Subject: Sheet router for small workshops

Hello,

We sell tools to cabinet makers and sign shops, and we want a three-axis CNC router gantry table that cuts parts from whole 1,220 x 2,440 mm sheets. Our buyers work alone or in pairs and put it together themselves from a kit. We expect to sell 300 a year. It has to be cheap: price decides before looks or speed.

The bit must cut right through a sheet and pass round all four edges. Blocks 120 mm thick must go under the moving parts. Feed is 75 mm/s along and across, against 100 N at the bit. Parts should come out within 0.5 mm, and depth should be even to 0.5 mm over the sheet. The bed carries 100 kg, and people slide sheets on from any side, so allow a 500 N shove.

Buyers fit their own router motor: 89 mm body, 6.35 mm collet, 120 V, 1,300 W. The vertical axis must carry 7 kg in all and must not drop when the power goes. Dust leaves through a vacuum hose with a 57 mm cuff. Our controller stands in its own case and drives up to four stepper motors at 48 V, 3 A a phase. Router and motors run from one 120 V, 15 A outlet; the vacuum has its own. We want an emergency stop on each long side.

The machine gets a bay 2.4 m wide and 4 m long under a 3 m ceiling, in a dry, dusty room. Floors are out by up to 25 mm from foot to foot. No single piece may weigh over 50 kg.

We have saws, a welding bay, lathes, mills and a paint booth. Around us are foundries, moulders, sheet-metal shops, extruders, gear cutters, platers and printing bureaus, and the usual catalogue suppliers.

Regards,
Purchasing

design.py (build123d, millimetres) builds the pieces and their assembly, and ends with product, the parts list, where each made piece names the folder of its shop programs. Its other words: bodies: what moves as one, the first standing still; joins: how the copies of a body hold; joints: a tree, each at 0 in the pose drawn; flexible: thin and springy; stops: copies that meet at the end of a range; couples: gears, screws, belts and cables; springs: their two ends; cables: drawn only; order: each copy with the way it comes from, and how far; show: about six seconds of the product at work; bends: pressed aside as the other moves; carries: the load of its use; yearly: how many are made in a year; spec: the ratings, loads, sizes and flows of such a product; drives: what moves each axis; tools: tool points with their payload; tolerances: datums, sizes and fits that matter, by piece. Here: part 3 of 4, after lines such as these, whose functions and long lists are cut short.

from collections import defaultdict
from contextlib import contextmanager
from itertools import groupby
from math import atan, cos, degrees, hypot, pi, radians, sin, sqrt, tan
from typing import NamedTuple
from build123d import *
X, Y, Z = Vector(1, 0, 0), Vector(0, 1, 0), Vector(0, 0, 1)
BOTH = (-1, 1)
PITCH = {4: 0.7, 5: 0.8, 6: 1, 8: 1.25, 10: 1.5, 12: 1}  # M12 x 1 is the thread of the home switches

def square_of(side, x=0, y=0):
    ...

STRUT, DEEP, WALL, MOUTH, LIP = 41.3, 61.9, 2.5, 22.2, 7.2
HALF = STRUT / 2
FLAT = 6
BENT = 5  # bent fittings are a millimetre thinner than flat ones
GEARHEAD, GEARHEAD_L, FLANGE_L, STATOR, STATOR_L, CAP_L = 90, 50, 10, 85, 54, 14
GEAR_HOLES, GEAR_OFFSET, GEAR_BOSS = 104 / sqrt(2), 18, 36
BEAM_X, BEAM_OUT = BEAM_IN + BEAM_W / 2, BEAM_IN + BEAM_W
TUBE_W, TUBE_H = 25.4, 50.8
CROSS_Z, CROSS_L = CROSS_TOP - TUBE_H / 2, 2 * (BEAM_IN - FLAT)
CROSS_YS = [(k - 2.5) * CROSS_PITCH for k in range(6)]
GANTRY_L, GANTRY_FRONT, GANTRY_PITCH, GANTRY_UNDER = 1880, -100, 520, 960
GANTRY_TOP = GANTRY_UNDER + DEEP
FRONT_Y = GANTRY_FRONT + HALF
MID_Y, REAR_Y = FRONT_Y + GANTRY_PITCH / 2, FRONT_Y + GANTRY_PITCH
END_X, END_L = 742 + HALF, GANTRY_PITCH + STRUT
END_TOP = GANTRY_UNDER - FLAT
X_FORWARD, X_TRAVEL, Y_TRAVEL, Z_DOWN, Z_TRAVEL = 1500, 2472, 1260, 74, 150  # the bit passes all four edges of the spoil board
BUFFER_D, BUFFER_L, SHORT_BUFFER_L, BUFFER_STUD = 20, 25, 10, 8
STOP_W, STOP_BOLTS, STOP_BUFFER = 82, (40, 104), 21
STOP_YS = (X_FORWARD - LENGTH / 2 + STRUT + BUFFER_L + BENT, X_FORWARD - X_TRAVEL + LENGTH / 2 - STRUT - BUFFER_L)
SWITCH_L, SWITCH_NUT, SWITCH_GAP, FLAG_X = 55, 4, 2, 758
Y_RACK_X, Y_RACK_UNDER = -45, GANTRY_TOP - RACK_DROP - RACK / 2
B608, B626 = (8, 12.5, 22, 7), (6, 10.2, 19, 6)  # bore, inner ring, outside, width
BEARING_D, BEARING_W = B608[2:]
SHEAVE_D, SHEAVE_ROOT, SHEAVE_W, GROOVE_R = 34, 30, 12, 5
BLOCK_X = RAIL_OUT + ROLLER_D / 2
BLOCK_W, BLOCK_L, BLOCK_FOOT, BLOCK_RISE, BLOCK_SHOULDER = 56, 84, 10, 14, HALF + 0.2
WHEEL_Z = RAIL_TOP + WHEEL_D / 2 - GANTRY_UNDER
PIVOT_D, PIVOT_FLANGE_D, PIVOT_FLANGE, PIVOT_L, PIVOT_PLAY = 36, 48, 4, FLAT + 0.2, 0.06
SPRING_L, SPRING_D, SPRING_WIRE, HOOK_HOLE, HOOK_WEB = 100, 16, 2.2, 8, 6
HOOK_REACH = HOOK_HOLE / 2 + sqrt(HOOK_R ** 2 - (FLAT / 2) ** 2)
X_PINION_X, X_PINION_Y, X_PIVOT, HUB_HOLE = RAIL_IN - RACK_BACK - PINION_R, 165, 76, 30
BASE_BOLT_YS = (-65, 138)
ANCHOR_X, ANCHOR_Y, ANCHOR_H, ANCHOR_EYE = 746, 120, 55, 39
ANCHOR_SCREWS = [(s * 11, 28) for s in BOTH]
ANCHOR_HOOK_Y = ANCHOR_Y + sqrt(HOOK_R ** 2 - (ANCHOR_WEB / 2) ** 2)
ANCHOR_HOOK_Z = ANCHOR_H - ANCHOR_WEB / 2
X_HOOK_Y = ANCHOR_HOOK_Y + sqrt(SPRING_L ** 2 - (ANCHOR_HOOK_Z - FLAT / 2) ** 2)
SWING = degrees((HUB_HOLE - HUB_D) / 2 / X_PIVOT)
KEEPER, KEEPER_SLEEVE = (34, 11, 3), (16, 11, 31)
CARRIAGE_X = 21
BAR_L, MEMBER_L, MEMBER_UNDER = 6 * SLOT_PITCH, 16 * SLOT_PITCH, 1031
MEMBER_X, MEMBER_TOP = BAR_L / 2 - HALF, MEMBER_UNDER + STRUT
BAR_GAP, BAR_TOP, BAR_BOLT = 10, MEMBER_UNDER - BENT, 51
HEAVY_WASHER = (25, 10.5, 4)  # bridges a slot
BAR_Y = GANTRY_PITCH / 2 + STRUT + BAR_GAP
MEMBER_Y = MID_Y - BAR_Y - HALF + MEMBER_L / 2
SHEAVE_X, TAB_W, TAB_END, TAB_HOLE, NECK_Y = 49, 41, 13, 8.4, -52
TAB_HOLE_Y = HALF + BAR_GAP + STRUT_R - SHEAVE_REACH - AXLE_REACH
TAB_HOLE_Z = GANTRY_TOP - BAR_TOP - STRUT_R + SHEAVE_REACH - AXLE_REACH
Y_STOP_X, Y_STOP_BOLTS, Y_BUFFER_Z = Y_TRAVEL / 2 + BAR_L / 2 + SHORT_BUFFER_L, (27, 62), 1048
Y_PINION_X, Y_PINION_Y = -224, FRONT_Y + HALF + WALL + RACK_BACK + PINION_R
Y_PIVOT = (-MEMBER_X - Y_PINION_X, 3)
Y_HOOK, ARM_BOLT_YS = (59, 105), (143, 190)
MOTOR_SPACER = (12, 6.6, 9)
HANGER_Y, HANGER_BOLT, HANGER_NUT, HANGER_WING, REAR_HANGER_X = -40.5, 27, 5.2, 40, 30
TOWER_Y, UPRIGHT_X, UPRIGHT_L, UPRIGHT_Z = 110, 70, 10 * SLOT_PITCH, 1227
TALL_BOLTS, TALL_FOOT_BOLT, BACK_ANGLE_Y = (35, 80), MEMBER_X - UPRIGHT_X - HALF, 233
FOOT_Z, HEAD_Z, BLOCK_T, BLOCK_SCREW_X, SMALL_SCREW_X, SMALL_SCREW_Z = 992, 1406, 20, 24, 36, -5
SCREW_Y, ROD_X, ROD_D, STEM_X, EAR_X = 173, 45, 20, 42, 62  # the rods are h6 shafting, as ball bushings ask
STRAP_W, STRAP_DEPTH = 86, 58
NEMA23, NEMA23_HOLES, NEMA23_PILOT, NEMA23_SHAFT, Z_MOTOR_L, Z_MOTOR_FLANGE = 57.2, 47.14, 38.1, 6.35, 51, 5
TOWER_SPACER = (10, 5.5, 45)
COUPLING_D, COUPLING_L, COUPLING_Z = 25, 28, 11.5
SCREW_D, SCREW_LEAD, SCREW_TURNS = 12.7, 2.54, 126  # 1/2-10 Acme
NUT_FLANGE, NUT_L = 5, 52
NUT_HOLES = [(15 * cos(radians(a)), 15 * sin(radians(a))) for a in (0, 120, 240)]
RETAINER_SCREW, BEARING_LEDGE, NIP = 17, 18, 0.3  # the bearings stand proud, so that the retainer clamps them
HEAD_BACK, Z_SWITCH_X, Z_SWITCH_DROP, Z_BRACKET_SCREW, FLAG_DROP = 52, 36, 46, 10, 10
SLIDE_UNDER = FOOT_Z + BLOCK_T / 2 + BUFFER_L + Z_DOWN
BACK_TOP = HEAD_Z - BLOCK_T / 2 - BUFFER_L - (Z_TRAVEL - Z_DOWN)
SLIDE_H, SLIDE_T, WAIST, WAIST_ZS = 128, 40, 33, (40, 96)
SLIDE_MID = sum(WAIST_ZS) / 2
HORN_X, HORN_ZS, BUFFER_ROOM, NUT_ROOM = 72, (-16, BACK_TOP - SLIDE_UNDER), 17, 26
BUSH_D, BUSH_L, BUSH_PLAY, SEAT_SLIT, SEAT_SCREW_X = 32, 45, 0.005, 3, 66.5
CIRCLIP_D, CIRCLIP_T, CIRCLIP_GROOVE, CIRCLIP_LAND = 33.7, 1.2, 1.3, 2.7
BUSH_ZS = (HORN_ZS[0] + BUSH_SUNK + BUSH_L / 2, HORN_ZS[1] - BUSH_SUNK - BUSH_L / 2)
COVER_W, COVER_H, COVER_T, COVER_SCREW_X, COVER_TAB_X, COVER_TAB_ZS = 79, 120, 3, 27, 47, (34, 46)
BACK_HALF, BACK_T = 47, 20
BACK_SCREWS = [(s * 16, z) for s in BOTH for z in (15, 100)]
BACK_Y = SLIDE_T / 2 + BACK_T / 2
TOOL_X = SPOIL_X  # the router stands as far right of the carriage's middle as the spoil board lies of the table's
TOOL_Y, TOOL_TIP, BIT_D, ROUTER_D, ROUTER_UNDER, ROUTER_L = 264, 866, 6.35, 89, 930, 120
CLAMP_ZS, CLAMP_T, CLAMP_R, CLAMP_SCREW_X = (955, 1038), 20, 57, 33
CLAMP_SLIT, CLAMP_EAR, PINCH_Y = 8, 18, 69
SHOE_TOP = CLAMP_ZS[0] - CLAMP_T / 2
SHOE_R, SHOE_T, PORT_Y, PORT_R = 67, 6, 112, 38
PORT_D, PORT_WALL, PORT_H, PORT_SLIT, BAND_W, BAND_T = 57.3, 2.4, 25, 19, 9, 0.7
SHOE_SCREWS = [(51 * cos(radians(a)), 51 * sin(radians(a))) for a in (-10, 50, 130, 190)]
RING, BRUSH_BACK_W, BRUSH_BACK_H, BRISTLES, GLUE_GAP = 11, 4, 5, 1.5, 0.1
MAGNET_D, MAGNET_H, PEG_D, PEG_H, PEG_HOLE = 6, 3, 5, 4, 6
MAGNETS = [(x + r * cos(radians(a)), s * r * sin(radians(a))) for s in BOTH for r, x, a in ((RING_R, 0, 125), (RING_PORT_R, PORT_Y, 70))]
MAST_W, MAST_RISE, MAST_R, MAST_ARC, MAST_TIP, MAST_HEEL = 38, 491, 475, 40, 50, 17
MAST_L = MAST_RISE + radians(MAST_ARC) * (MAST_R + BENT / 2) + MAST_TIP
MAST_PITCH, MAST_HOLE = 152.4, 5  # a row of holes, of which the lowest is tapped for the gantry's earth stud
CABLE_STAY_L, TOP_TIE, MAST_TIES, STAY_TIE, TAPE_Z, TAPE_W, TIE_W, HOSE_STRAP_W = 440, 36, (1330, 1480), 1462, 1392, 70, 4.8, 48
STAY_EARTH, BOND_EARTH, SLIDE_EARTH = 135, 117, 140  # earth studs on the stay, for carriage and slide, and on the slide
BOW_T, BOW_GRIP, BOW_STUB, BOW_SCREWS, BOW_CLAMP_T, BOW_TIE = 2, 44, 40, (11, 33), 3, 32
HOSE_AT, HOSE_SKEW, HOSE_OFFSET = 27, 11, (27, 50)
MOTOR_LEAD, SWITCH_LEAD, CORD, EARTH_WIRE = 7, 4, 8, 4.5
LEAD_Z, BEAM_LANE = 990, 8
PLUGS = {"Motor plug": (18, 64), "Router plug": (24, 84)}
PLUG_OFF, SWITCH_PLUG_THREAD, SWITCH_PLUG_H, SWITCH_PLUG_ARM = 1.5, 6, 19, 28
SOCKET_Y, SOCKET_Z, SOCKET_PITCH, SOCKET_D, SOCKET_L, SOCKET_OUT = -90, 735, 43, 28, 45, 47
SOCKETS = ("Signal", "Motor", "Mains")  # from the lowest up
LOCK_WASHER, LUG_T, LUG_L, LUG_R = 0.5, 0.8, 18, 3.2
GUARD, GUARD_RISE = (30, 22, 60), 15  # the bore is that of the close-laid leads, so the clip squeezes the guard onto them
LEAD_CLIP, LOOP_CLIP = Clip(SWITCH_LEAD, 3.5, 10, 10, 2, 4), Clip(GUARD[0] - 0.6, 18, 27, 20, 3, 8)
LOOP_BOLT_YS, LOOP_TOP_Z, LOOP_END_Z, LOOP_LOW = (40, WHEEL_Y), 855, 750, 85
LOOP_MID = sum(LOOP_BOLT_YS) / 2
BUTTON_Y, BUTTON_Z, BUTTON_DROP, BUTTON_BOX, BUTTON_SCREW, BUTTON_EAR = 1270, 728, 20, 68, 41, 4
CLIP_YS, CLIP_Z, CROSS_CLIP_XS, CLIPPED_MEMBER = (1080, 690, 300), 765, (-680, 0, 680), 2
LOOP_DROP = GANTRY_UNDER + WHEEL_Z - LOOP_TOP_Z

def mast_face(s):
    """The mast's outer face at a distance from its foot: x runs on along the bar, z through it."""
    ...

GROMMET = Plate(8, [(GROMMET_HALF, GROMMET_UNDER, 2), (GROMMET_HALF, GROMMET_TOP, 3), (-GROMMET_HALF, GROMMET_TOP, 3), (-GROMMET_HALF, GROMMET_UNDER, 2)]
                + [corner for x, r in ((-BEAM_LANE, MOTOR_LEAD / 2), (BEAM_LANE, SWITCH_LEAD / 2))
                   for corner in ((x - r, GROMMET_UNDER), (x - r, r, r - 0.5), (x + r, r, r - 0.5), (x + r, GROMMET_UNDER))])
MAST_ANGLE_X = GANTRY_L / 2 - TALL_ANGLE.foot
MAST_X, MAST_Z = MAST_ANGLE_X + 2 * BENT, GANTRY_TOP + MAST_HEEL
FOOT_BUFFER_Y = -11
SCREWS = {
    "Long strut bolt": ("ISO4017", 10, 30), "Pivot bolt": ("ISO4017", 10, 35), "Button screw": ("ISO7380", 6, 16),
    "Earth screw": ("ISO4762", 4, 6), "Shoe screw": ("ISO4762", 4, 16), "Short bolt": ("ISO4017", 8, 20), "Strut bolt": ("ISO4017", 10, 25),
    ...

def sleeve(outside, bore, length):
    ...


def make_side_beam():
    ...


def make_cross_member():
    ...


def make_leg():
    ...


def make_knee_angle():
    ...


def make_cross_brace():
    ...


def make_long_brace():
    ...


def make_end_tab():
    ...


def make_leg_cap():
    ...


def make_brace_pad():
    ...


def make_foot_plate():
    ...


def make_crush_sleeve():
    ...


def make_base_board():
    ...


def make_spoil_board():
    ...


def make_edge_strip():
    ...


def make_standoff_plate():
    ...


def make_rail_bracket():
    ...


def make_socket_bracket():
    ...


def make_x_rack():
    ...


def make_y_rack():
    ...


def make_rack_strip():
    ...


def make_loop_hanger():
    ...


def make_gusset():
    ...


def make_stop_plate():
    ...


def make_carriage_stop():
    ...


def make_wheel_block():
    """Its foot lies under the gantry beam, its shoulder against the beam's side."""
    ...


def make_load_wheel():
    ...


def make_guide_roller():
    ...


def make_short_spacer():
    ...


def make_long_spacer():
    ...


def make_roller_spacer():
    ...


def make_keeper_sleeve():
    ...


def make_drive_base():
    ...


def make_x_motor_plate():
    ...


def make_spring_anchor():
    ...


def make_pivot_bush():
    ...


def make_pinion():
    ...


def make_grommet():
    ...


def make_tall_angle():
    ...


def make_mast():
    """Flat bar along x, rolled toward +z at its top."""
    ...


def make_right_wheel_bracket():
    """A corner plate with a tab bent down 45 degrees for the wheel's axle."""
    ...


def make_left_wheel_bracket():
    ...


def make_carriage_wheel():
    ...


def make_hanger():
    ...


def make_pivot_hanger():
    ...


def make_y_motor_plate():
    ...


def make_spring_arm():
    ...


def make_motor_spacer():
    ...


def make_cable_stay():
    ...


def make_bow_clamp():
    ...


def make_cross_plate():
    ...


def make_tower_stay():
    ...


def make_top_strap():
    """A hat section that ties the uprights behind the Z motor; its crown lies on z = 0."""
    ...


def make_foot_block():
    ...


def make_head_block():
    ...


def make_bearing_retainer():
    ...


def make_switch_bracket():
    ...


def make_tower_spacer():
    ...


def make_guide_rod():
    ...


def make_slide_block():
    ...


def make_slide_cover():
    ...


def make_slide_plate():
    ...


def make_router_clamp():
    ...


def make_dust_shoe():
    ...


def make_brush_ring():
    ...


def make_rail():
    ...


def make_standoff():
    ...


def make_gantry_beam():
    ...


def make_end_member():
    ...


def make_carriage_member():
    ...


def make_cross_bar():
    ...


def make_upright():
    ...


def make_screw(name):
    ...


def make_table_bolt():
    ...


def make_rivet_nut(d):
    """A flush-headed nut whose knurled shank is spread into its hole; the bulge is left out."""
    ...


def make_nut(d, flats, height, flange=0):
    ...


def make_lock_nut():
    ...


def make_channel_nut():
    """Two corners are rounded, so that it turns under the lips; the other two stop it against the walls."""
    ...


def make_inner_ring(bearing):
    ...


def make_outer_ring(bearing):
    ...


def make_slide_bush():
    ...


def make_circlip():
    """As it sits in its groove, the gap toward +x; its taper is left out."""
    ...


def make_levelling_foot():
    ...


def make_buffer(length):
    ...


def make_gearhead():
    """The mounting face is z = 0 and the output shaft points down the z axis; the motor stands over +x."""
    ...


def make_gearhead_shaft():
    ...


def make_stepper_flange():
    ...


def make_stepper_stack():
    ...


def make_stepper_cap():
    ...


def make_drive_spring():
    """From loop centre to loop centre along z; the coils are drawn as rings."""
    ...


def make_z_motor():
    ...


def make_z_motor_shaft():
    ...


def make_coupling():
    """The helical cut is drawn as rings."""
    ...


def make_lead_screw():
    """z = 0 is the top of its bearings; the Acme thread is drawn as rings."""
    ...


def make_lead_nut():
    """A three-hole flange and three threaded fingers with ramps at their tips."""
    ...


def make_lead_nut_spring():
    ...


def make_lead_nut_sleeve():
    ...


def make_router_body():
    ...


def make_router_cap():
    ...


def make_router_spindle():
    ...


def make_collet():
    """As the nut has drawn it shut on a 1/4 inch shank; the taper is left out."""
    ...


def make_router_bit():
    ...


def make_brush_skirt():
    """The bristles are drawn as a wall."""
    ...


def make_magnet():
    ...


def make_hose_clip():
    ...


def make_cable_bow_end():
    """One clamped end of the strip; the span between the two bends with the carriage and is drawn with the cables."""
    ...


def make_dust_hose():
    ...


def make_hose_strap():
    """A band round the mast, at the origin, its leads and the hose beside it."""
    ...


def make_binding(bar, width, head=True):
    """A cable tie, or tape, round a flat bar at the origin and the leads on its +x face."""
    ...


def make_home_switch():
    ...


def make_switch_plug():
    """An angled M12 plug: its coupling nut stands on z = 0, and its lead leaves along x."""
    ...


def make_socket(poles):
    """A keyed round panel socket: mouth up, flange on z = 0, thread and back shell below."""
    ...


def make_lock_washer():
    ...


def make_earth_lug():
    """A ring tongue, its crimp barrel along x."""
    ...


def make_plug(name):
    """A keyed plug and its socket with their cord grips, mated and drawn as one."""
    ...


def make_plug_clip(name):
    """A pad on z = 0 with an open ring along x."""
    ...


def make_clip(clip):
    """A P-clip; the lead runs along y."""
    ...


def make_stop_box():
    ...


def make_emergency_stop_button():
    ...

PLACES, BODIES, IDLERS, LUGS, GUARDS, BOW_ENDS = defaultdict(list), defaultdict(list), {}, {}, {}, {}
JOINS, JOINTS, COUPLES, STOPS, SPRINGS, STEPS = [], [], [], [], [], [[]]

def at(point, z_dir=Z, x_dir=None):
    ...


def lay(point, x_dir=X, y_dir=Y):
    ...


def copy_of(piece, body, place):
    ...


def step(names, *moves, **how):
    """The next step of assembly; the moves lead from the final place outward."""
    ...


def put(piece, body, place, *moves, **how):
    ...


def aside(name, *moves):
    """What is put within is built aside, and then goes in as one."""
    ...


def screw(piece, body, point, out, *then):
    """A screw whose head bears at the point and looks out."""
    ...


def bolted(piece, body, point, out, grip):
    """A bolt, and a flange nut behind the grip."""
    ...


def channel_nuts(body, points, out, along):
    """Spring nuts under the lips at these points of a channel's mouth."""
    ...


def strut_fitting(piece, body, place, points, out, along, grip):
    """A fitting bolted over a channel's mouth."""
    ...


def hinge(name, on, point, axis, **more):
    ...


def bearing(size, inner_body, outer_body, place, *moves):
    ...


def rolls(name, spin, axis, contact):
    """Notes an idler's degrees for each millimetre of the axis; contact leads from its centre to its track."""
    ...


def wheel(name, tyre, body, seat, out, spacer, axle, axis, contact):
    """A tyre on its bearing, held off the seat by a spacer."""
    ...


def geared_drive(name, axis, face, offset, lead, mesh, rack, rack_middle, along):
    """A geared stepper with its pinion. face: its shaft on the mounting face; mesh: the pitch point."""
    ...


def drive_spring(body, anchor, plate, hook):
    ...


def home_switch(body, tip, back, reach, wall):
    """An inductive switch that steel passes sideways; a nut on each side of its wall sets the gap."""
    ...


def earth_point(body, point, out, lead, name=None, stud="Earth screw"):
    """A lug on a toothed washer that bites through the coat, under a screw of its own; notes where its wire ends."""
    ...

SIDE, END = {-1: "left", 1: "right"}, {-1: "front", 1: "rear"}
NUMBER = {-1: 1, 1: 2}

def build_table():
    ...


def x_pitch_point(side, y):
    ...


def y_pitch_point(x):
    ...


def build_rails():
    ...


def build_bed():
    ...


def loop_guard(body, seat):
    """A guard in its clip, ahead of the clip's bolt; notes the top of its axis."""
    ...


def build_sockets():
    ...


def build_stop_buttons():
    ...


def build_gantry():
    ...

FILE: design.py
def build_x_drive(s):
    body, name = "gantry", f"{SIDE[s]} X"
    plate = name + " motor plate"
    shaft = Vector(s * X_PINION_X, X_PINION_Y, GANTRY_UNDER)
    pivot = shaft + Y * X_PIVOT
    base = strut_fitting("Drive base", body, lay(shaft - Z * (FLAT / 2), X * s, Y),
                         [Vector(s * END_X, X_PINION_Y + y, END_TOP) for y in BASE_BOLT_YS], Z, Y, FLAT)
    put("Spring anchor", body, at((s * ANCHOR_X, ANCHOR_Y, GANTRY_UNDER), Z, Y), Z * 30)
    for x, y in ANCHOR_SCREWS:
        screw("Button screw", body, (s * ANCHOR_X + x, ANCHOR_Y + y, GANTRY_UNDER + BENT), Z)
    put("X motor plate", plate, lay(shaft + Z * (FLAT / 2), X * s, Y), Z * 80)
    put("Pivot bush", body, at(pivot), Z * 30)
    screw("Keeper bolt", body, pivot + Z * (PIVOT_L + PIVOT_FLANGE), Z)
    for piece, drop in (("Keeper sleeve", 0), ("Keeper", KEEPER_SLEEVE[2]), ("Flange nut M10", KEEPER_SLEEVE[2] + KEEPER[2])):
        put(piece, body, at(pivot - Z * (FLAT + drop), -Z), Z * (drop - 55), X * -s * 150)
    rack = f"X rack-{NUMBER[s]}"
    pinion = geared_drive(name, "X", shaft + Z * FLAT, X * s, X * s, x_pitch_point(s, X_PINION_Y), rack, x_pitch_point(s, 0), Y)
    drive_spring(body, Vector(s * ANCHOR_X, ANCHOR_HOOK_Y, GANTRY_UNDER + ANCHOR_HOOK_Z),
                 plate, Vector(s * ANCHOR_X, X_HOOK_Y, GANTRY_UNDER + FLAT / 2))
    hinge(plate, body, pivot + Z * (FLAT / 2), Z * -s, range=[0, SWING])  # 0 is full mesh; a hand swings it clear of the rack
    STOPS.append({"joint": plate, "at": SWING, "between": [pinion, base]})


def build_truck(e):
    """A cross bar with its two leaning wheels; e is -1 for the front one."""
    body, y = "carriage", MID_Y + e * BAR_Y
    put("Cross bar", body, at((CARRIAGE_X, y, BAR_TOP), -Z, X))
    for s in BOTH:
        corner = Vector(CARRIAGE_X + s * MEMBER_X, y, BAR_TOP)
        put("Right wheel bracket" if s * e < 0 else "Left wheel bracket", body, at(corner, Z, X * -e), Z * 50)
        bolted("Strut bolt", body, corner + (-s * BAR_BOLT, 0, BENT), Z, BENT + WALL)
        seat, out = corner + (s * SHEAVE_X, -e * TAB_HOLE_Y, TAB_HOLE_Z), (Z - Y * e).normalized()
        wheel(f"{END[e]} {SIDE[s]} carriage wheel", "Carriage wheel", body, seat, out, "Long spacer", "Roller axle",
              "Y", (Z + Y * e).normalized() * (-SHEAVE_ROOT / 2))
        put("Flange nut M8", body, at(seat - out * BENT, -out), out * -30)


def hold_down(name, hanger, heel, track_z):
    """A bearing on a hanger, set up in its slot against the rack or beam over it."""
    body, seat = "carriage", Vector(heel.X, heel.Y, track_z - B626[2] / 2)
    with aside(name, Y * 4, Z * -100, Y * (300 if heel.Y > MID_Y else -300)):
        put(hanger, body, at(heel, -Z, Y))
        with aside(name + " axle", Y * -30):
            put("Hold down axle", body, at(seat - Y * (HANGER_NUT + B626[3]), -Y))
            bearing(626, body, name, at(seat - Y * HANGER_NUT, -Y), Y * 30)
            put("Nut M6", body, at(seat, -Y), Y * 30)
        put("Nut M6", body, at(seat + Y * BENT, Y), Y * 30)
    hinge(name, body, seat - Y * (HANGER_NUT + B626[3] / 2), Y)
    rolls(name, Y, "Y", Z * (B626[2] / 2))


def build_carriage():
    body = "carriage"
    corners = {(s, e): Vector(CARRIAGE_X + s * MEMBER_X, MID_Y + e * BAR_Y, MEMBER_UNDER) for s in BOTH for e in BOTH}
    with aside("carriage frame", Z * 250):
        for s in BOTH:
            put("Carriage member", body, at((CARRIAGE_X + s * MEMBER_X, MEMBER_Y, MEMBER_TOP), -Z, Y), Z * 60)
            buffer = put("Short buffer", body, at((CARRIAGE_X + s * BAR_L / 2, FRONT_Y, Y_BUFFER_Z), X * s), X * s * 20)
            put("Nut M6", body, at((CARRIAGE_X + s * (BAR_L / 2 - WALL), FRONT_Y, Y_BUFFER_Z), X * -s), X * -s * 15, Z * -60)
            STOPS.append({"joint": "Y", "at": s * Y_TRAVEL / 2 - CARRIAGE_X, "between": [buffer, f"Carriage stop-{NUMBER[s]}"]})
        home_switch(body, Y_SWITCH, Z, MEMBER_TOP - WALL - Y_SWITCH.Z, WALL)
        channel_nuts(body, corners.values(), -Z, Y)
        for e in BOTH:
            with aside(f"{END[e]} truck", Z * -80):
                build_truck(e)
        for corner in corners.values():
            seat = corner - Z * (BENT + WALL)
            tilt = {"at": seat - Y * (HEAVY_WASHER[0] / 2), "axis": X, "angle": -60}  # wider than the mouth, it goes in edgewise
            put("Washer M10", body, at(seat, -Z), Vector(0, 8, -2), Z * -50, turn=tilt)
            put("Long strut bolt", body, at(seat - Z * HEAVY_WASHER[2], -Z), Z * -70)
        build_tower()
        build_cable_stay()
        channel_nuts(body, [Y_SHAFT + Y_PIVOT], -Z, Y)
        strut_fitting("Spring arm", body, at(Y_SHAFT - Z * (FLAT / 2)), [Y_SHAFT + (Y_PIVOT[0], y, 0) for y in ARM_BOLT_YS], -Z, Y, FLAT)
    build_y_drive()
    for name, mouth, along, track_z in (
            ("right", Vector(CARRIAGE_X + MEMBER_X, HANGER_Y + HANGER_BOLT, MEMBER_UNDER), Y, Y_RACK_UNDER),
            ("rear", Vector(CARRIAGE_X + REAR_HANGER_X, MID_Y + BAR_Y, BAR_TOP - STRUT), X, GANTRY_UNDER)):
        channel_nuts(body, [mouth], -Z, along)
        hold_down(name + " hold down roller", "Hanger", mouth - Y * HANGER_BOLT, track_z)
        screw("Strut bolt", body, mouth - Z * BENT, -Z)


def build_y_drive():
    body, plate = "carriage", "Y motor plate"
    pivot, top = Y_SHAFT + Y_PIVOT, Y_SHAFT + Z * (FLAT - PIVOT_L)
    with aside("Y pivot", X * -60, Z * 150):
        lever = put("Y motor plate", plate, at(top - Z * (FLAT / 2)))
        put("Pivot bush", body, at(pivot, -Z), Z * -30)
    flange = pivot - Z * (PIVOT_L + PIVOT_FLANGE)
    hold_down("left hold down roller", "Pivot hanger", Vector(flange.X + HANGER_WING, HANGER_Y, flange.Z), Y_RACK_UNDER)
    screw("Pivot bolt", body, flange - Z * BENT, -Z, Z * -80, Y * -300)
    for x, y in square_of(GEAR_HOLES, y=GEAR_OFFSET):
        put("Motor spacer", plate, at(top + (x, y, 0)), Z * 60)
    geared_drive("Y", "Y", top + Z * MOTOR_SPACER[2], Y, -X, y_pitch_point(Y_SHAFT.X), "Y rack-1", y_pitch_point(Y_RACK_X), X)
    hook = top + (Y_HOOK[0] - HOOK_REACH, Y_HOOK[1], -FLAT / 2)
    drive_spring(body, hook + (-SPRING_L, 0, PIVOT_L - FLAT), plate, hook)
    hinge(plate, body, pivot - Z * (FLAT / 2), -Z, range=[0, SWING])
    STOPS.append({"joint": plate, "at": SWING, "between": [lever, "Spring arm-1"]})


def on_screw(z, x=0, y=0):
    return Vector(CARRIAGE_X + x, SCREW_Y + y, z)


def on_tool(z, x=0, y=0):
    return Vector(CARRIAGE_X + TOOL_X + x, TOOL_Y + y, z)


def rod_block(piece, z, *moves):
    put(piece, "carriage", at(on_screw(z)), *moves)
    for s in BOTH:
        screw("Block screw", "carriage", (CARRIAGE_X + s * BLOCK_SCREW_X, TOWER_Y - FLAT, z), -Y)
        screw("Small screw", "carriage", (CARRIAGE_X + s * SMALL_SCREW_X, TOWER_Y - FLAT, z + SMALL_SCREW_Z), -Y)


def build_z_axis():
    body, top = "carriage", HEAD_Z + BLOCK_T / 2
    rod_block("Foot block", FOOT_Z, Y * 100)
    lower = put("Buffer", body, at(on_screw(FOOT_Z + BLOCK_T / 2, y=FOOT_BUFFER_Y)), Z * 20)
    for s in BOTH:
        put("Guide rod", body, at(on_screw(FOOT_Z - BLOCK_T / 2, s * ROD_X)), Z * 520)
    with aside("slide block", Z * 400):
        block = put("Slide block", "slide", lay(on_screw(SLIDE_UNDER), X, Z))
        for s in BOTH:
            for e, z in zip(BOTH, BUSH_ZS):
                bush = put("Slide bush", "slide", at(on_screw(SLIDE_UNDER + z - BUSH_L / 2, s * ROD_X)), Z * e * 50)
                JOINS.append([block, bush, "clamp"])
            for e, z in zip(BOTH, HORN_ZS):
                put("Circlip", "slide", at(on_screw(SLIDE_UNDER + z - e * CIRCLIP_LAND, s * ROD_X), Z * -e, X * s), Z * e * 20)
        put("Slide cover", "slide", lay(on_screw(SLIDE_UNDER + SLIDE_MID, y=-(SLIDE_T + COVER_T) / 2), X, Z), Y * -20)
        for s in BOTH:
            screw("Small screw", "slide", on_screw(SLIDE_UNDER + SLIDE_MID, s * COVER_SCREW_X, -SLIDE_T / 2 - COVER_T), -Y)
    seat = on_screw(SLIDE_UNDER + SLIDE_H)
    step([copy_of("Lead screw", "Z screw", at(on_screw(top + NIP)))]
         + [copy_of(name, "slide", at(seat)) for name in ("Lead nut", "Lead nut spring", "Lead nut sleeve")], Z * 450)
    for x, y in NUT_HOLES:
        put("Small screw", "slide", at(seat + (x, y, NUT_FLANGE)), Z * 70)
    rod_block("Head block", HEAD_Z, Z * 120)
    for z in (FOOT_Z, HEAD_Z):
        for s in BOTH:
            screw("Set screw", body, on_screw(z, s * (ROD_X + ROD_D / 2 + SCREWS["Set screw"][2])), X * s)
    for z in BUSH_ZS:
        for s in BOTH:
            screw("Pinch screw", "slide", on_screw(SLIDE_UNDER + z, s * SEAT_SCREW_X, SLIDE_T / 2), Y)
    upper = put("Buffer", body, at(on_screw(top - BLOCK_T, y=BACK_Y), -Z), Z * -20)
    with aside("Z home switch", Y * 100):
        put("Switch bracket", body, lay(on_screw(HEAD_Z, Z_SWITCH_X, HEAD_BACK + BENT / 2), X, Z))
        home_switch(body, Z_SWITCH, Y, SCREW_Y + HEAD_BACK - Z_SWITCH.Y, BENT)
    for s in BOTH:
        screw("Button screw", body, on_screw(HEAD_Z, Z_SWITCH_X + s * Z_BRACKET_SCREW, HEAD_BACK + BENT), Y)
    for k in (2, 1):
        bearing(608, "Z screw", body, at(on_screw(top + NIP - k * BEARING_W)), Z * 90)
    put("Bearing retainer", body, at(on_screw(top + NIP + BENT / 2)), Z * 80)
    for s in BOTH:
        screw("Small screw", body, on_screw(top + NIP + BENT, s * RETAINER_SCREW), Z)
    put("Lock nut", "Z screw", at(on_screw(top + NIP)), Z * 80)
    coupling = put("Coupling", "Z screw", at(on_screw(top + NIP + COUPLING_Z)), Z * 80)
    for x, y in square_of(NEMA23_HOLES):
        put("Tower spacer", body, at(on_screw(top, x, y)), Z * 80)
    step([copy_of("Z motor", body, at(Z_MOTOR)), copy_of("Z motor shaft", "Z screw", at(Z_MOTOR))], Z * 80)
    for x, y in square_of(NEMA23_HOLES):
        put("Z motor screw", body, at(Z_MOTOR + (x, y, Z_MOTOR_FLANGE)), Z * 120)
    JOINS.extend([[coupling, "Lead screw-1", "clamp"], [coupling, "Z motor shaft-1", "clamp"]])
    hinge("Z screw", body, on_screw(top - BEARING_W), Z)
    COUPLES.append({"follows": "Z screw", "drive": "Z", "ratio": -360 / SCREW_LEAD, "between": ["Lead screw-1", "Lead nut-1"], "unit": True})
    STOPS.append({"joint": "Z", "at": -Z_DOWN, "between": [block, lower]})
    STOPS.append({"joint": "Z", "at": Z_TRAVEL - Z_DOWN, "between": ["Slide plate-1", upper]})


def build_dust_shoe():
    body, under = "slide", SHOE_TOP - SHOE_T
    with aside("dust shoe", Z * -130):
        shoe = put("Dust shoe", body, at(on_tool(SHOE_TOP), Z, Y))
        upper = [put("Magnet", body, at(on_tool(under, -y, x)), Z * -15) for x, y in MAGNETS]
        JOINS.append([put("Hose clip", body, at(on_tool(SHOE_TOP + PORT_H - BAND_W - 2, y=PORT_Y), Z, -X), Z * 20), shoe, "clamp"])
    for x, y in SHOE_SCREWS:
        put("Lock washer", body, at(on_tool(under, x, y), -Z), Z * -50)
        put("Shoe screw", body, at(on_tool(under - LOCK_WASHER, x, y), -Z), Z * -50)
    with aside("brush ring", Z * -90):
        ring = put("Brush ring", body, at(on_tool(under - RING), Z, Y))
        lower = [put("Magnet", body, at(on_tool(under - MAGNET_H, -y, x)), Z * 15) for x, y in MAGNETS]
        JOINS.append([put("Brush skirt", body, at(on_tool(under - RING), Z, Y), Z * -20), ring, "glue"])
    for a, b in zip(upper, lower):
        JOINS.extend([[a, shoe, "glue"], [b, ring, "glue"], [b, a, "magnet"]])


def build_router():
    body = "slide"
    with aside("router", Y * 150):
        put("Slide plate", body, lay(on_screw(SLIDE_UNDER, y=BACK_Y), X, Z))
        screw("Button screw", body, on_screw(BACK_TOP - FLAG_DROP, Z_SWITCH_X, BACK_Y + BACK_T / 2), Y)  # its head trips the Z home switch
        earth_point(body, on_screw(SLIDE_UNDER + SLIDE_EARTH, y=BACK_Y + BACK_T / 2), Y, Z, stud="Box screw")
        for z in CLAMP_ZS:
            JOINS.append([put("Router clamp", body, at(on_tool(z)), Y * 30), "Router body-1", "clamp"])
            for s in BOTH:
                screw("Slide screw", body, on_screw(z, TOOL_X + s * CLAMP_SCREW_X, SLIDE_T / 2), -Y)
        step([copy_of("Router body", body, at(on_tool(ROUTER_UNDER))), copy_of("Router cap", body, at(on_tool(ROUTER_UNDER + ROUTER_L))),
              copy_of("Router spindle", "spindle", at(on_tool(ROUTER_UNDER))), copy_of("Collet", "spindle", at(on_tool(ROUTER_UNDER - 32)))], Z * 420)
        for z in CLAMP_ZS:
            screw("Pinch screw", body, on_tool(z, CLAMP_EAR, PINCH_Y), X)
        JOINS.append([put("Router bit", "spindle", at(on_tool(TOOL_TIP)), Z * -40), "Collet-1", "clamp"])
        build_dust_shoe()
    for x, z in BACK_SCREWS:
        screw("Slide screw", body, on_screw(SLIDE_UNDER + z, x, BACK_Y + BACK_T / 2), Y)
    hinge("spindle", body, on_tool(ROUTER_UNDER), -Z)


def tall_angle(s, y, *moves):
    """A tall angle on a carriage member, its leg toward the tower; gives its heel."""
    heel = Vector(CARRIAGE_X + s * (UPRIGHT_X + HALF), y, MEMBER_TOP)
    put("Tall angle", "carriage", at(heel, Z, X * s), *moves)
    return heel


def foot_bolt(s, y):
    bolted("Strut bolt", "carriage", Vector(CARRIAGE_X + s * MEMBER_X, y, MEMBER_TOP + BENT), Z, BENT + WALL)


def build_tower():
    body, low, high = "carriage", *TALL_BOLTS
    with aside("tower", Z * 300):
        for s in BOTH:
            out = X * s
            upright = put("Upright", body, at((CARRIAGE_X + s * UPRIGHT_X, TOWER_Y, UPRIGHT_Z), Y, Z), out * 60)
            for z in TALL_BOLTS:
                seat = at((CARRIAGE_X + s * (UPRIGHT_X + HALF), TOWER_Y + HALF, MEMBER_TOP + z), -out)
                JOINS.append([put("Rivet nut M10", body, seat, out * 30), upright, "crimp"])
            front = tall_angle(s, TOWER_Y + HALF, out * 30) + out * BENT
            screw("Strut bolt", body, front + Z * low, out)
            upper, lower = front + Z * high, Vector(front.X, BACK_ANGLE_Y, MEMBER_TOP + low)
            put("Tower stay", body, at((upper + lower + out * FLAT) / 2, out, upper - lower), out * 30)
            screw("Strut bolt", body, upper + out * FLAT, out)
            tall_angle(s, BACK_ANGLE_Y, Z * -120)
            bolted("Strut bolt", body, lower - out * BENT, -out, FLAT + BENT)
        for z in (FOOT_Z, HEAD_Z):
            put("Cross plate", body, lay((CARRIAGE_X, TOWER_Y - FLAT / 2, z), X, Z), Y * -30)
            for s in BOTH:
                bolted("Strut bolt", body, Vector(CARRIAGE_X + s * UPRIGHT_X, TOWER_Y - FLAT, z), -Y, FLAT + WALL)
        build_z_axis()
        build_router()
        strap = Vector(CARRIAGE_X, TOWER_Y + STRUT, UPRIGHT_Z + UPRIGHT_L / 2 - HALF)
        strut_fitting("Top strap", body, at(strap + Y * STRAP_DEPTH, -Y), [strap + X * s * UPRIGHT_X for s in BOTH], Y, Z, BENT)
    for s in BOTH:
        foot_bolt(s, TOWER_Y + HALF)
        foot_bolt(s, BACK_ANGLE_Y)


def on_mast(angle, radius, y=0):
    """A point about the centre of the mast's bow."""
    return Vector(MAST_X - BENT - MAST_R + radius * cos(radians(angle)), FRONT_Y + y, MAST_Z + MAST_RISE + radius * sin(radians(angle)))


def bow_end(body, end):
    """Clamps one end of the cable bow inside a bar; end: the tip of the bar's outer face, x along it and z through it."""
    inward = end.z_dir
    strip = put("Cable bow end", body, end.offset(BENT).location, inward * 30)
    put("Bow clamp", body, end.offset(BENT + BOW_T + BOW_CLAMP_T / 2).location, inward * 30)
    for s in BOW_SCREWS:
        screw("Bow screw", body, end.from_local_coords((-s, 0, BENT + BOW_T + BOW_CLAMP_T)), inward)
    BOW_ENDS[body] = middle = end.offset(BENT + BOW_T / 2)
    JOINS.append([put("Arch tie", body, at(middle.origin + end.x_dir * BOW_TIE, end.x_dir, -inward), in_place="tied"), strip, "tie"])


def build_cable_stay():
    heel = tall_angle(-1, FRONT_Y, Z * 30)
    foot_bolt(-1, FRONT_Y)
    stay = put("Cable stay", "carriage", at(heel + (BENT / 2, 0, MAST_HEEL + CABLE_STAY_L / 2), X, Z), X * 30)
    for z in TALL_BOLTS:
        bolted("Strut bolt", "carriage", heel + (BENT, 0, z), X, 2 * BENT)
    earth_point("carriage", heel + Z * (MAST_HEEL + STAY_EARTH), -X, Z)
    earth_point("carriage", heel + Z * (MAST_HEEL + BOND_EARTH), -X, Y, "bond")
    bow_end("carriage", Plane(heel + Z * (MAST_HEEL + CABLE_STAY_L), x_dir=Z, z_dir=X))
    for piece, z, join in (("Tape wrap", TAPE_Z, "glue"), ("Cable tie", STAY_TIE, "tie")):
        JOINS.append([put(piece, "carriage", at((heel.X + BENT / 2, FRONT_Y, z), Z, -X), in_place="tied"), stay, join])


def build_mast():
    body = "gantry"
    mast = put("Mast", body, at((MAST_X, FRONT_Y, MAST_Z), -X, Z), X * 80)
    for z in TALL_BOLTS:
        seat = Vector(MAST_ANGLE_X, FRONT_Y, GANTRY_TOP + z)
        put("Washer M10", body, at(seat, -X), X * -20)
        bolted("Long strut bolt", body, seat - X * HEAVY_WASHER[2], -X, 2 * BENT + HEAVY_WASHER[2])
    earth_point(body, Vector(MAST_X, FRONT_Y, MAST_Z + MAST_PITCH), X, -Z)
    bow_end(body, Plane(PLACES["Mast"][0] * mast_face(MAST_L).location))
    for place in [at((MAST_X - BENT / 2, FRONT_Y, z)) for z in MAST_TIES] + [Pos(on_mast(TOP_TIE, MAST_R + BENT / 2)) * Rot(0, -TOP_TIE, 0)]:
        JOINS.append([put("Cable tie", body, place, in_place="tied"), mast, "tie"])
    for s in BOTH:
        put("Grommet", body, lay((s * (GANTRY_L - GROMMET.thick) / 2, FRONT_Y, LEAD_Z), Y, Z), X * s * 20)
    lean = Rot(0, -HOSE_AT, 0)
    centre = on_mast(HOSE_AT, MAST_R + BENT / 2 + HOSE_OFFSET[0], -HOSE_OFFSET[1])
    hose = put("Dust hose", body, Pos(centre) * Rot(0, 0, HOSE_SKEW) * lean, Y * -100)
    strap = put("Hose strap", body, Pos(on_mast(HOSE_AT, MAST_R + BENT / 2)) * lean, in_place="tied")
    JOINS.extend([[strap, mast, "tie"], [strap, hose, "tie"]])


def build_loop_hanger():
    body, top = "gantry", Vector(BLOCK_X + BLOCK_W / 2 + BENT, FRONT_Y + LOOP_MID, GANTRY_UNDER + WHEEL_Z)
    put("Loop hanger", body, lay(top - X * (BENT / 2), Y, Z), X * 30)
    for y in LOOP_BOLT_YS:
        screw("Short bolt", body, top + Y * (y - LOOP_MID), X)
    loop_guard(body, top - Z * LOOP_DROP)
    bolted("Short bolt", body, top + (LOOP_CLIP.thick, 0, -LOOP_DROP), X, LOOP_CLIP.thick + BENT)


Y_SHAFT = Vector(CARRIAGE_X + Y_PINION_X, Y_PINION_Y, MEMBER_UNDER)
Y_SWITCH = Vector(CARRIAGE_X + MEMBER_X, REAR_Y, GANTRY_TOP + 5.3 + SWITCH_GAP)
Z_SWITCH = on_screw(HEAD_Z - Z_SWITCH_DROP, Z_SWITCH_X, BACK_Y + BACK_T / 2 + 3.3 + SWITCH_GAP)
Z_MOTOR = on_screw(HEAD_Z + BLOCK_T / 2 + TOWER_SPACER[2])

build_table()
build_rails()
build_sockets()
build_stop_buttons()
build_bed()
build_gantry()
build_x_drive(-1)
build_x_drive(1)
build_carriage()
build_mast()
build_loop_hanger()


# ---------------------------------------------------------------- cables

LEAD_OUT, LEAD_UP, TIED = STATOR / 2 + 5, GEARHEAD_L + FLANGE_L + STATOR_L + CAP_L / 2, 6.7


def run(body, *points, way=None):
    return [[body, Vector(point)] + ([] if way is None else [way]) for point in points]


def plug(piece, body, carrier, pad, out, way):
    """An in-line plug in its clip, where a lead is parted to change its motor."""
    size, length = PLUGS[piece]
    start = Vector(pad) + out * (size / 2 + PLUG_OFF) - way * (0.725 * length)
    clip = put(piece + " clip", body, at(pad, out, way), out * 30)
    pair = put(piece, body, at(start, way), in_place="threaded")  # it comes on its lead and is pressed into the clip
    JOINS.extend([[clip, carrier, "glue"], [clip, pair, "clamp"]])
    return run(body, start, way=way) + [None] + run(body, start + way * length, way=way)


def switch_plug(number, body, way):
    """The plug on the back of a home switch."""
    switch = Plane(PLACES["Home switch"][number - 1])
    seat = switch.origin + switch.z_dir * (SWITCH_L - SWITCH_PLUG_THREAD)
    put("Switch plug", body, at(seat, switch.z_dir, way), switch.z_dir * 100)
    return run(body, seat + switch.z_dir * SWITCH_PLUG_H + way * SWITCH_PLUG_ARM, way=way)


def bow_stations():
    """Where the leads are tied to the cable bow, from stay to mast: body, the middle of the strip, and its heading."""
    stay, mast = BOW_ENDS["carriage"], BOW_ENDS["gantry"]
    return [("carriage", stay.origin + stay.x_dir * BOW_TIE, stay.x_dir),
            ("carriage", Vector(-8, FRONT_Y, 1770), Z.rotate(Axis.Y, 22)), ("gantry", Vector(370, FRONT_Y, 2370), X),
            ("gantry", mast.origin + mast.x_dir * BOW_TIE, -mast.x_dir)]


def on_the_bow(lane, off):
    return [[body, point + Y * lane + way.cross(Y) * off, way] for body, point, way in bow_stations()]


def over_the_arch(lane):
    """Up the cable stay, over the bow and down the mast, side by side in lanes."""
    y, stay = FRONT_Y + lane, CARRIAGE_X - UPRIGHT_X - HALF - TIED
    curve = [["gantry", on_mast(a, MAST_R + BENT + TIED, lane), Vector(sin(radians(a)), 0, -cos(radians(a)))] for a in (MAST_ARC, HOSE_AT, 13, 0)]
    return (run("carriage", (stay, y, TAPE_Z - TAPE_W / 2), (stay, y, STAY_TIE + 20), way=Z) + on_the_bow(lane, TIED + BOW_T / 2)
            + curve + run("gantry", (MAST_X + TIED, y, MAST_TIES[0] - 20), way=-Z)
            + run("gantry", (922, y, 1190), (942, y, 1075), (1005, y, 985)))


def hanging_loop(radius, angle):
    """A lead's place in the bundle, through the gantry's guard, the loop and the table's guard.
    The loop is 1460 long; at either end of X the guards are 1245 apart."""
    first, last, drop = GUARDS["gantry"], GUARDS["table"], Z * -GUARD[2]
    across = Vector(last.X - first.X, last.Y - first.Y).normalized()
    down, low, up = (Vector(radius, 0).rotate(Axis.Z, angle).rotate(Axis((0, 0, 0), across.cross(Z)), turn) for turn in (0, 90, 180))

    def hung(share, z):
        point = first + (last - first) * share
        return Vector(point.X, point.Y, z)

    return (run("gantry", first + down, first + drop + down, way=-Z) + run("gantry", hung(0.05, 3 * LOOP_LOW) + down)
            + run("table", hung(0.5, LOOP_LOW) + low, hung(0.95, 3 * LOOP_LOW) + up)
            + run("table", last + drop + up, last + up, way=Z) + run("table", last + (8 + up.X, 50, 50 - up.Y), way=Y))


def socket_back(name, x, z):
    return run("table", (BEAM_OUT + SOCKET_OUT + x, SOCKET_Y - SOCKET_L, SOCKET_Z + (SOCKETS.index(name) - 1) * SOCKET_PITCH + z), way=Y)


def into_lug(name):
    return [[body, point, -way] for body, point, way in LUGS[name]]


def stop_lead(s):
    """From a stop button through the clips along its beam."""
    return run("table", (s * (BEAM_OUT + 26), s * (BUTTON_Y - BUTTON_BOX / 2), BUTTON_Z),
               *[(s * (BEAM_OUT + LEAD_CLIP.r), s * (y - e * 10), CLIP_Z - LEAD_CLIP.reach) for y in CLIP_YS for e in BOTH], way=Y * -s)


def x_lead(s):
    """From an X motor, under the carriage's way, to its plug behind the front beam."""
    return (run("gantry", (s * (X_PINION_X + GEAR_OFFSET + LEAD_OUT), X_PINION_Y, GANTRY_UNDER + FLAT + LEAD_UP), way=X * s)
            + run("gantry", (s * 922, 160, 1052), (s * 915, 118, 1000), (s * 862, 36, 995), (s * 838, -16, 995))
            + plug("Motor plug", "gantry", "Gantry beam-1", (s * 914, FRONT_Y + HALF, 993), Y, X * s))


def x_switch(s):
    y = STOP_YS[0] - STOP_BOLTS[0]
    return switch_plug(NUMBER[s], "gantry", X * s) + run("gantry", (s * 862, y, 986), (s * 940, y, 986), way=X * s)


def through_beam(lane):
    ends = [s * (GANTRY_L / 2 + k) for s, k in ((-1, 5), (-1, -15), (1, -15), (1, 5))]
    return run("gantry", *[(x, FRONT_Y + lane, LEAD_Z) for x in ends], way=X) + run("gantry", (978, FRONT_Y + lane + 4, 950))


def cable(d, *runs, finish="black rubber"):
    """A lead, as its lengths between plugs."""
    return [{"d": d, "finish": finish, "through": list(points)} for is_point, points in groupby(sum(runs, []), bool) if is_point]


Y_LEAD = Y_SHAFT + (-LEAD_OUT, GEAR_OFFSET, MOTOR_SPACER[2] + LEAD_UP)
CROSSING_Y = CROSS_YS[CLIPPED_MEMBER] + TUBE_W / 2 + LEAD_CLIP.r
GREY, GREEN = "grey plastic", "green plastic"

CABLES = [
    # X motors, left and right
    *cable(MOTOR_LEAD, x_lead(-1), run("gantry", (-946, -47, 993), way=-X), run("gantry", (-967, -67, 992), way=-Y),
           through_beam(-BEAM_LANE), hanging_loop(7.5, 239), socket_back("Motor", 4, 4)),
    *cable(MOTOR_LEAD, x_lead(1), run("gantry", (964, -52, 960)), hanging_loop(7.5, 183), socket_back("Motor", -4, -4)),
    # Y motor
    *cable(MOTOR_LEAD, run("carriage", Y_LEAD, way=-X), run("carriage", (-284, -40, 1135), (-245, -92, 1090)),
           plug("Motor plug", "carriage", "Carriage member-1", (-121, -120, MEMBER_TOP), Z, X),
           run("carriage", (-72, -116, 1116), (-92, -100, 1215)),
           over_the_arch(-6.5), hanging_loop(7.5, 295), socket_back("Motor", 4, -4)),
    # Z motor
    *cable(MOTOR_LEAD, run("carriage", Z_MOTOR + (-NEMA23 / 2, 0, Z_MOTOR_L - 6), way=-X), run("carriage", (-62, 160, 1503)),
           plug("Motor plug", "carriage", "Upright-1", (CARRIAGE_X - UPRIGHT_X - HALF, TOWER_Y + HALF, 1415), -X, -Z),
           run("carriage", (-104, 20, 1290), (-94, -45, 1265)),
           over_the_arch(1), hanging_loop(7.5, 17), socket_back("Motor", -4, 4)),
    # Router
    *cable(CORD, run("slide", on_tool(ROUTER_UNDER + ROUTER_L + 55, -35), way=Z),
           plug("Router plug", "slide", "Slide plate-1", on_screw(1250, -35, BACK_Y + BACK_T / 2), Y, Z),
           run("carriage", (-24, 240, 1355), (-72, 232, 1392), (-110, 170, 1350), (-118, 20, 1235), (-105, -65, 1245)),
           over_the_arch(-14.5), hanging_loop(0, 0), socket_back("Mains", 2, 0)),
    # Home switches: X left, X right, Y and Z
    *cable(SWITCH_LEAD, x_switch(-1), run("gantry", (-968, -32, 988)), through_beam(BEAM_LANE),
           hanging_loop(6, 117), socket_back("Signal", -6, 3), finish=GREY),
    *cable(SWITCH_LEAD, x_switch(1), run("gantry", (972, -15, 945)), hanging_loop(9, 96), socket_back("Signal", -2, 6), finish=GREY),
    *cable(SWITCH_LEAD, switch_plug(3, "carriage", -X),
           run("carriage", (-95, 410, 1085), (-118, 300, 1092), (-120, 130, 1095), (-116, 20, 1125), (-92, -55, 1230)),
           over_the_arch(12), hanging_loop(6, 75), socket_back("Signal", 2, 6), finish=GREY),
    *cable(SWITCH_LEAD, switch_plug(4, "carriage", -X),
           run("carriage", (-80, 265, 1355), (-84, 160, 1335), (-90, 20, 1305), (-86, -35, 1300)),
           over_the_arch(16.5), hanging_loop(9, 55), socket_back("Signal", 6, 3), finish=GREY),
    # Stop buttons, rear right and front left; the second's lead crosses behind a cross member
    *cable(SWITCH_LEAD, stop_lead(1), run("table", (854, 180, 745), (850, 0, 665), (858, -135, 655), (876, -165, 670)),
           socket_back("Signal", 3, -5), finish=GREY),
    *cable(SWITCH_LEAD, stop_lead(-1), run("table", (-856, -240, 735), (-846, -224, 702), (-790, CROSSING_Y, 700)),
           run("table", *[(x + e * 10, CROSSING_Y, CROSS_Z - LEAD_CLIP.reach) for x in CROSS_CLIP_XS for e in BOTH], way=X),
           run("table", (780, CROSSING_Y, 700), (860, -200, 690)), socket_back("Signal", -4, -2), finish=GREY),
    # Earth: the acetal wheels insulate gantry and carriage, so each has its own wire from a stud of its own beside the supply's
    *cable(EARTH_WIRE, LUGS["supply stud"], run("table", (863, SOCKET_Y - 63, 775)), socket_back("Mains", -5, 2), finish=GREEN),
    *cable(EARTH_WIRE, LUGS["gantry"], run("gantry", (916, FRONT_Y, 1135), (930, FRONT_Y, 1070), (993, FRONT_Y, 985)),
           hanging_loop(8.7, 142), into_lug("gantry stud"), finish=GREEN),
    *cable(EARTH_WIRE, LUGS["carriage"], over_the_arch(7.2), hanging_loop(8.7, 336), into_lug("carriage stud"), finish=GREEN),
    # The slide runs on greased bushings, so a loop beside the router's cord bonds it to the carriage
    *cable(EARTH_WIRE, LUGS["slide"], run("carriage", (-68, 245, 1411), (-115, 170, 1358), (-108, 20, 1224)), into_lug("bond"), finish=GREEN),
    # The free span of the cable bow, by its thickness and without the ties that hold the leads along it
    *cable(BOW_T, [[body, point + way * (e * (BOW_STUB - BOW_TIE)), way] for (body, point, way), e in zip(on_the_bow(0, 0), (1, 0, 0, -1))],
           finish="black plastic"),
]


def copies(name, shape):
    return [place * shape for place in PLACES[name]]


if __name__ == "__main__":
    assembly = Compound(children=[
        *copies("Side beam", make_side_beam()),  # Side beam
        *copies("Cross member", make_cross_member()),  # Cross member
        *copies("End tab", make_end_tab()),  # End tab
        *copies("Leg", make_leg()),  # Leg
        *copies("Leg cap", make_leg_cap()),  # Leg cap
        *copies("Foot plate", make_foot_plate()),  # Foot plate
        *copies("Knee angle", make_knee_angle()),  # Knee angle
        *copies("Cross brace", make_cross_brace()),  # Cross brace
        *copies("Long brace", make_long_brace()),  # Long brace
        *copies("Brace pad", make_brace_pad()),  # Brace pad
        *copies("Rail bracket", make_rail_bracket()),  # Rail bracket
        *copies("Base board", make_base_board()),  # Base board
        *copies("Spoil board", make_spoil_board()),  # Spoil board
        *copies("Edge strip", make_edge_strip()),  # Edge strip
        *copies("Rail", make_rail()),  # Rail
        *copies("Standoff", make_standoff()),  # Standoff
        *copies("Gantry beam", make_gantry_beam()),  # Gantry beam
        *copies("End member", make_end_member()),  # End member
        *copies("Carriage member", make_carriage_member()),  # Carriage member
        *copies("Cross bar", make_cross_bar()),  # Cross bar
        *copies("Upright", make_upright()),  # Upright
        *copies("Socket bracket", make_socket_bracket()),  # Socket bracket
        *copies("Gusset", make_gusset()),  # Gusset
        *copies("Stop plate", make_stop_plate()),  # Stop plate
        *copies("Carriage stop", make_carriage_stop()),  # Carriage stop
        *copies("Drive base", make_drive_base()),  # Drive base
        *copies("X motor plate", make_x_motor_plate()),  # X motor plate
        *copies("Y motor plate", make_y_motor_plate()),  # Y motor plate
        *copies("Spring anchor", make_spring_anchor()),  # Spring anchor
        *copies("Spring arm", make_spring_arm()),  # Spring arm
        *copies("Tall angle", make_tall_angle()),  # Tall angle
        *copies("Mast", make_mast()),  # Mast
        *copies("Cable stay", make_cable_stay()),  # Cable stay
        *copies("Hanger", make_hanger()),  # Hanger
        *copies("Right wheel bracket", make_right_wheel_bracket()),  # Right wheel bracket
        *copies("Left wheel bracket", make_left_wheel_bracket()),  # Left wheel bracket
        *copies("Cross plate", make_cross_plate()),  # Cross plate
        *copies("Tower stay", make_tower_stay()),  # Tower stay
        *copies("Top strap", make_top_strap()),  # Top strap
        *copies("Bearing retainer", make_bearing_retainer()),  # Bearing retainer
        *copies("X rack", make_x_rack()),  # X rack
        *copies("Y rack", make_y_rack()),  # Y rack
        *copies("Pinion", make_pinion()),  # Pinion
        *copies("Short spacer", make_short_spacer()),  # Short spacer
        *copies("Long spacer", make_long_spacer()),  # Long spacer
        *copies("Guide rod", make_guide_rod()),  # Guide rod
        *copies("Wheel block", make_wheel_block()),  # Wheel block
        *copies("Foot block", make_foot_block()),  # Foot block
        *copies("Head block", make_head_block()),  # Head block
        *copies("Slide block", make_slide_block()),  # Slide block
        *copies("Router clamp", make_router_clamp()),  # Router clamp
        *copies("Slide cover", make_slide_cover()),  # Slide cover
        *copies("Motor spacer", make_motor_spacer()),  # Motor spacer
        *copies("Tower spacer", make_tower_spacer()),  # Tower spacer
        *copies("Slide plate", make_slide_plate()),  # Slide plate
        *copies("Load wheel", make_load_wheel()),  # Load wheel
        *copies("Guide roller", make_guide_roller()),  # Guide roller
        *copies("Carriage wheel", make_carriage_wheel()),  # Carriage wheel
        *copies("Pivot bush", make_pivot_bush()),  # Pivot bush
        *copies("Slide bush", make_slide_bush()),  # Slide bush
        *copies("Dust shoe", make_dust_shoe()),  # Dust shoe
        *copies("Pivot hanger", make_pivot_hanger()),  # Pivot hanger
        *copies("Switch bracket", make_switch_bracket()),  # Switch bracket
        *copies("Grommet", make_grommet()),  # Grommet
        *copies("Crush sleeve", make_crush_sleeve()),  # Crush sleeve
        *copies("Standoff plate", make_standoff_plate()),  # Standoff plate
        *copies("Rack strip", make_rack_strip()),  # Rack strip
        *copies("Loop hanger", make_loop_hanger()),  # Loop hanger
        *copies("Bow clamp", make_bow_clamp()),  # Bow clamp
        *copies("Keeper sleeve", make_keeper_sleeve()),  # Keeper sleeve
        *copies("Roller spacer", make_roller_spacer()),  # Roller spacer
        *copies("Brush ring", make_brush_ring()),  # Brush ring
        *copies("Table bolt", make_table_bolt()),  # Table bolt
        *copies("Rivet nut M4", make_rivet_nut(4)),  # Rivet nut M4
        *copies("Rivet nut M6", make_rivet_nut(6)),  # Rivet nut M6
        *copies("Rivet nut M8", make_rivet_nut(8)),  # Rivet nut M8
        *copies("Rivet nut M10", make_rivet_nut(10)),  # Rivet nut M10
        *copies("Long strut bolt", make_screw("Long strut bolt")),  # Long strut bolt
        *copies("Pivot bolt", make_screw("Pivot bolt")),  # Pivot bolt
        *copies("Button screw", make_screw("Button screw")),  # Button screw
        *copies("Shoe screw", make_screw("Shoe screw")),  # Shoe screw
        *copies("Box screw", make_screw("Box screw")),  # Box screw
        *copies("Earth screw", make_screw("Earth screw")),  # Earth screw
        *copies("Earth lug", make_earth_lug()),  # Earth lug
        *copies("Lock washer", make_lock_washer()),  # Lock washer
        *copies("Short bolt", make_screw("Short bolt")),  # Short bolt
        *copies("Strut bolt", make_screw("Strut bolt")),  # Strut bolt
        *copies("Rack screw", make_screw("Rack screw")),  # Rack screw
        *copies("Small screw", make_screw("Small screw")),  # Small screw
        *copies("Pinch screw", make_screw("Pinch screw")),  # Pinch screw
        *copies("Block screw", make_screw("Block screw")),  # Block screw
        *copies("Wheel axle", make_screw("Wheel axle")),  # Wheel axle
        *copies("Roller axle", make_screw("Roller axle")),  # Roller axle
        *copies("X motor screw", make_screw("X motor screw")),  # X motor screw
        *copies("Y motor screw", make_screw("Y motor screw")),  # Y motor screw
        *copies("Z motor screw", make_screw("Z motor screw")),  # Z motor screw
        *copies("Slide screw", make_screw("Slide screw")),  # Slide screw
        *copies("Hold down axle", make_screw("Hold down axle")),  # Hold down axle
        *copies("Bed bolt", make_screw("Bed bolt")),  # Bed bolt
        *copies("Wood screw", make_screw("Wood screw")),  # Wood screw
        *copies("Set screw", make_screw("Set screw")),  # Set screw
        *copies("Keeper bolt", make_screw("Keeper bolt")),  # Keeper bolt
        *copies("Standoff screw", make_screw("Standoff screw")),  # Standoff screw
        *copies("Bow screw", make_screw("Bow screw")),  # Bow screw
        *copies("Inner ring 608", make_inner_ring(B608)),  # Inner ring 608
        *copies("Inner ring 626", make_inner_ring(B626)),  # Inner ring 626
        *copies("Outer ring 608", make_outer_ring(B608)),  # Outer ring 608
        *copies("Outer ring 626", make_outer_ring(B626)),  # Outer ring 626
        *copies("Nut M6", make_nut(6, 10, HANGER_NUT)),  # Nut M6
        *copies("Lock nut", make_lock_nut()),  # Lock nut
        *copies("Circlip", make_circlip()),  # Circlip
        *copies("Washer M10", sleeve(*HEAVY_WASHER)),  # Washer M10
        *copies("Flange nut M8", make_nut(8, 13, 8, 17.9)),  # Flange nut M8
        *copies("Flange nut M10", make_nut(10, 15, 10, 21.8)),  # Flange nut M10
        *copies("Channel nut", make_channel_nut()),  # Channel nut
        *copies("Levelling foot", make_levelling_foot()),  # Levelling foot
        *copies("Buffer", make_buffer(BUFFER_L)),  # Buffer
        *copies("Short buffer", make_buffer(SHORT_BUFFER_L)),  # Short buffer
        *copies("Keeper", sleeve(*KEEPER)),  # Keeper
        *copies("Gearhead", make_gearhead()),  # Gearhead
        *copies("Gearhead shaft", make_gearhead_shaft()),  # Gearhead shaft
        *copies("Stepper flange", make_stepper_flange()),  # Stepper flange
        *copies("Stepper stack", make_stepper_stack()),  # Stepper stack
        *copies("Stepper cap", make_stepper_cap()),  # Stepper cap
        *copies("Drive spring", make_drive_spring()),  # Drive spring
        *copies("Z motor", make_z_motor()),  # Z motor
        *copies("Z motor shaft", make_z_motor_shaft()),  # Z motor shaft
        *copies("Coupling", make_coupling()),  # Coupling
        *copies("Lead screw", make_lead_screw()),  # Lead screw
        *copies("Lead nut", make_lead_nut()),  # Lead nut
        *copies("Lead nut spring", make_lead_nut_spring()),  # Lead nut spring
        *copies("Lead nut sleeve", make_lead_nut_sleeve()),  # Lead nut sleeve
        *copies("Router body", make_router_body()),  # Router body
        *copies("Router cap", make_router_cap()),  # Router cap
        *copies("Router spindle", make_router_spindle()),  # Router spindle
        *copies("Collet", make_collet()),  # Collet
        *copies("Router bit", make_router_bit()),  # Router bit
        *copies("Brush skirt", make_brush_skirt()),  # Brush skirt
        *copies("Dust hose", make_dust_hose()),  # Dust hose
        *copies("Hose strap", make_hose_strap()),  # Hose strap
        *copies("Hose clip", make_hose_clip()),  # Hose clip
        *copies("Magnet", make_magnet()),  # Magnet
        *copies("Cable bow end", make_cable_bow_end()),  # Cable bow end
        *copies("Cable tie", make_binding(BENT, TIE_W)),  # Cable tie
        *copies("Arch tie", make_binding(BOW_T, TIE_W)),  # Arch tie
        *copies("Tape wrap", make_binding(BENT, TAPE_W, head=False)),  # Tape wrap
        *copies("Cable clip", make_clip(LEAD_CLIP)),  # Cable clip
        *copies("Loop clip", make_clip(LOOP_CLIP)),  # Loop clip
        *copies("Bend guard", sleeve(*GUARD)),  # Bend guard
        *copies("Motor plug", make_plug("Motor plug")),  # Motor plug
        *copies("Switch plug", make_switch_plug()),  # Switch plug
        *copies("Router plug", make_plug("Router plug")),  # Router plug
        *copies("Motor plug clip", make_plug_clip("Motor plug")),  # Motor plug clip
        *copies("Router plug clip", make_plug_clip("Router plug")),  # Router plug clip
        *copies("Home switch", make_home_switch()),  # Home switch
        *copies("Switch nut", make_nut(12, 17, SWITCH_NUT)),  # Switch nut
        *copies("Motor socket", make_socket(16)),  # Motor socket
        *copies("Signal socket", make_socket(10)),  # Signal socket
        *copies("Mains socket", make_socket(3)),  # Mains socket
        *copies("Socket nut", make_nut(SOCKET_D, 34, 5)),  # Socket nut
        *copies("Stop box", make_stop_box()),  # Stop box
        *copies("Emergency stop button", make_emergency_stop_button()),  # Emergency stop button
    ])


# ---------------------------------------------------------------- product

def thread(male, d, start, end, pitch=None):
    return {"male": male, "d": d, "pitch": pitch or PITCH[d], "from": Vector(start), "to": Vector(end)}


def made(material, finish, pieces):
    """Made pieces of one material and finish, each with the threads that are tapped in it."""
    return {name: {"folder": name.lower().replace(" ", "_"), "material": material, "finish": finish,
                   "threads": [thread(False, h.d, h.at, Vector(h.at) + h.along * h.depth) for h in bores if h.kind == "tap"]}
            for name, bores in pieces.items()}


def move(seconds, **axes):
    return {"move": {**axes, **{name: axes[axis] * rate for name, (axis, rate) in IDLERS.items() if axis in axes}}, "seconds": seconds}


def bought(what, material, finish, grams, *threads):
    return {"bought": what, "material": material, "finish": finish, "grams": grams, "threads": list(threads)}


def strut(length, depth=STRUT, back="plain"):
    """Catalogue channel, ordered cut to length and punched."""
    kg_per_m = {(STRUT, "plain"): 2.6, (STRUT, "slotted"): 2.47, (DEEP, "plain"): 3.4}[depth, back]
    return bought(f"strut channel {STRUT} x {depth} x {WALL}, {back}, pre-galvanised, cut to {length:.0f} and punched", STRIP, "zinc steel",
                  round(kg_per_m * length))
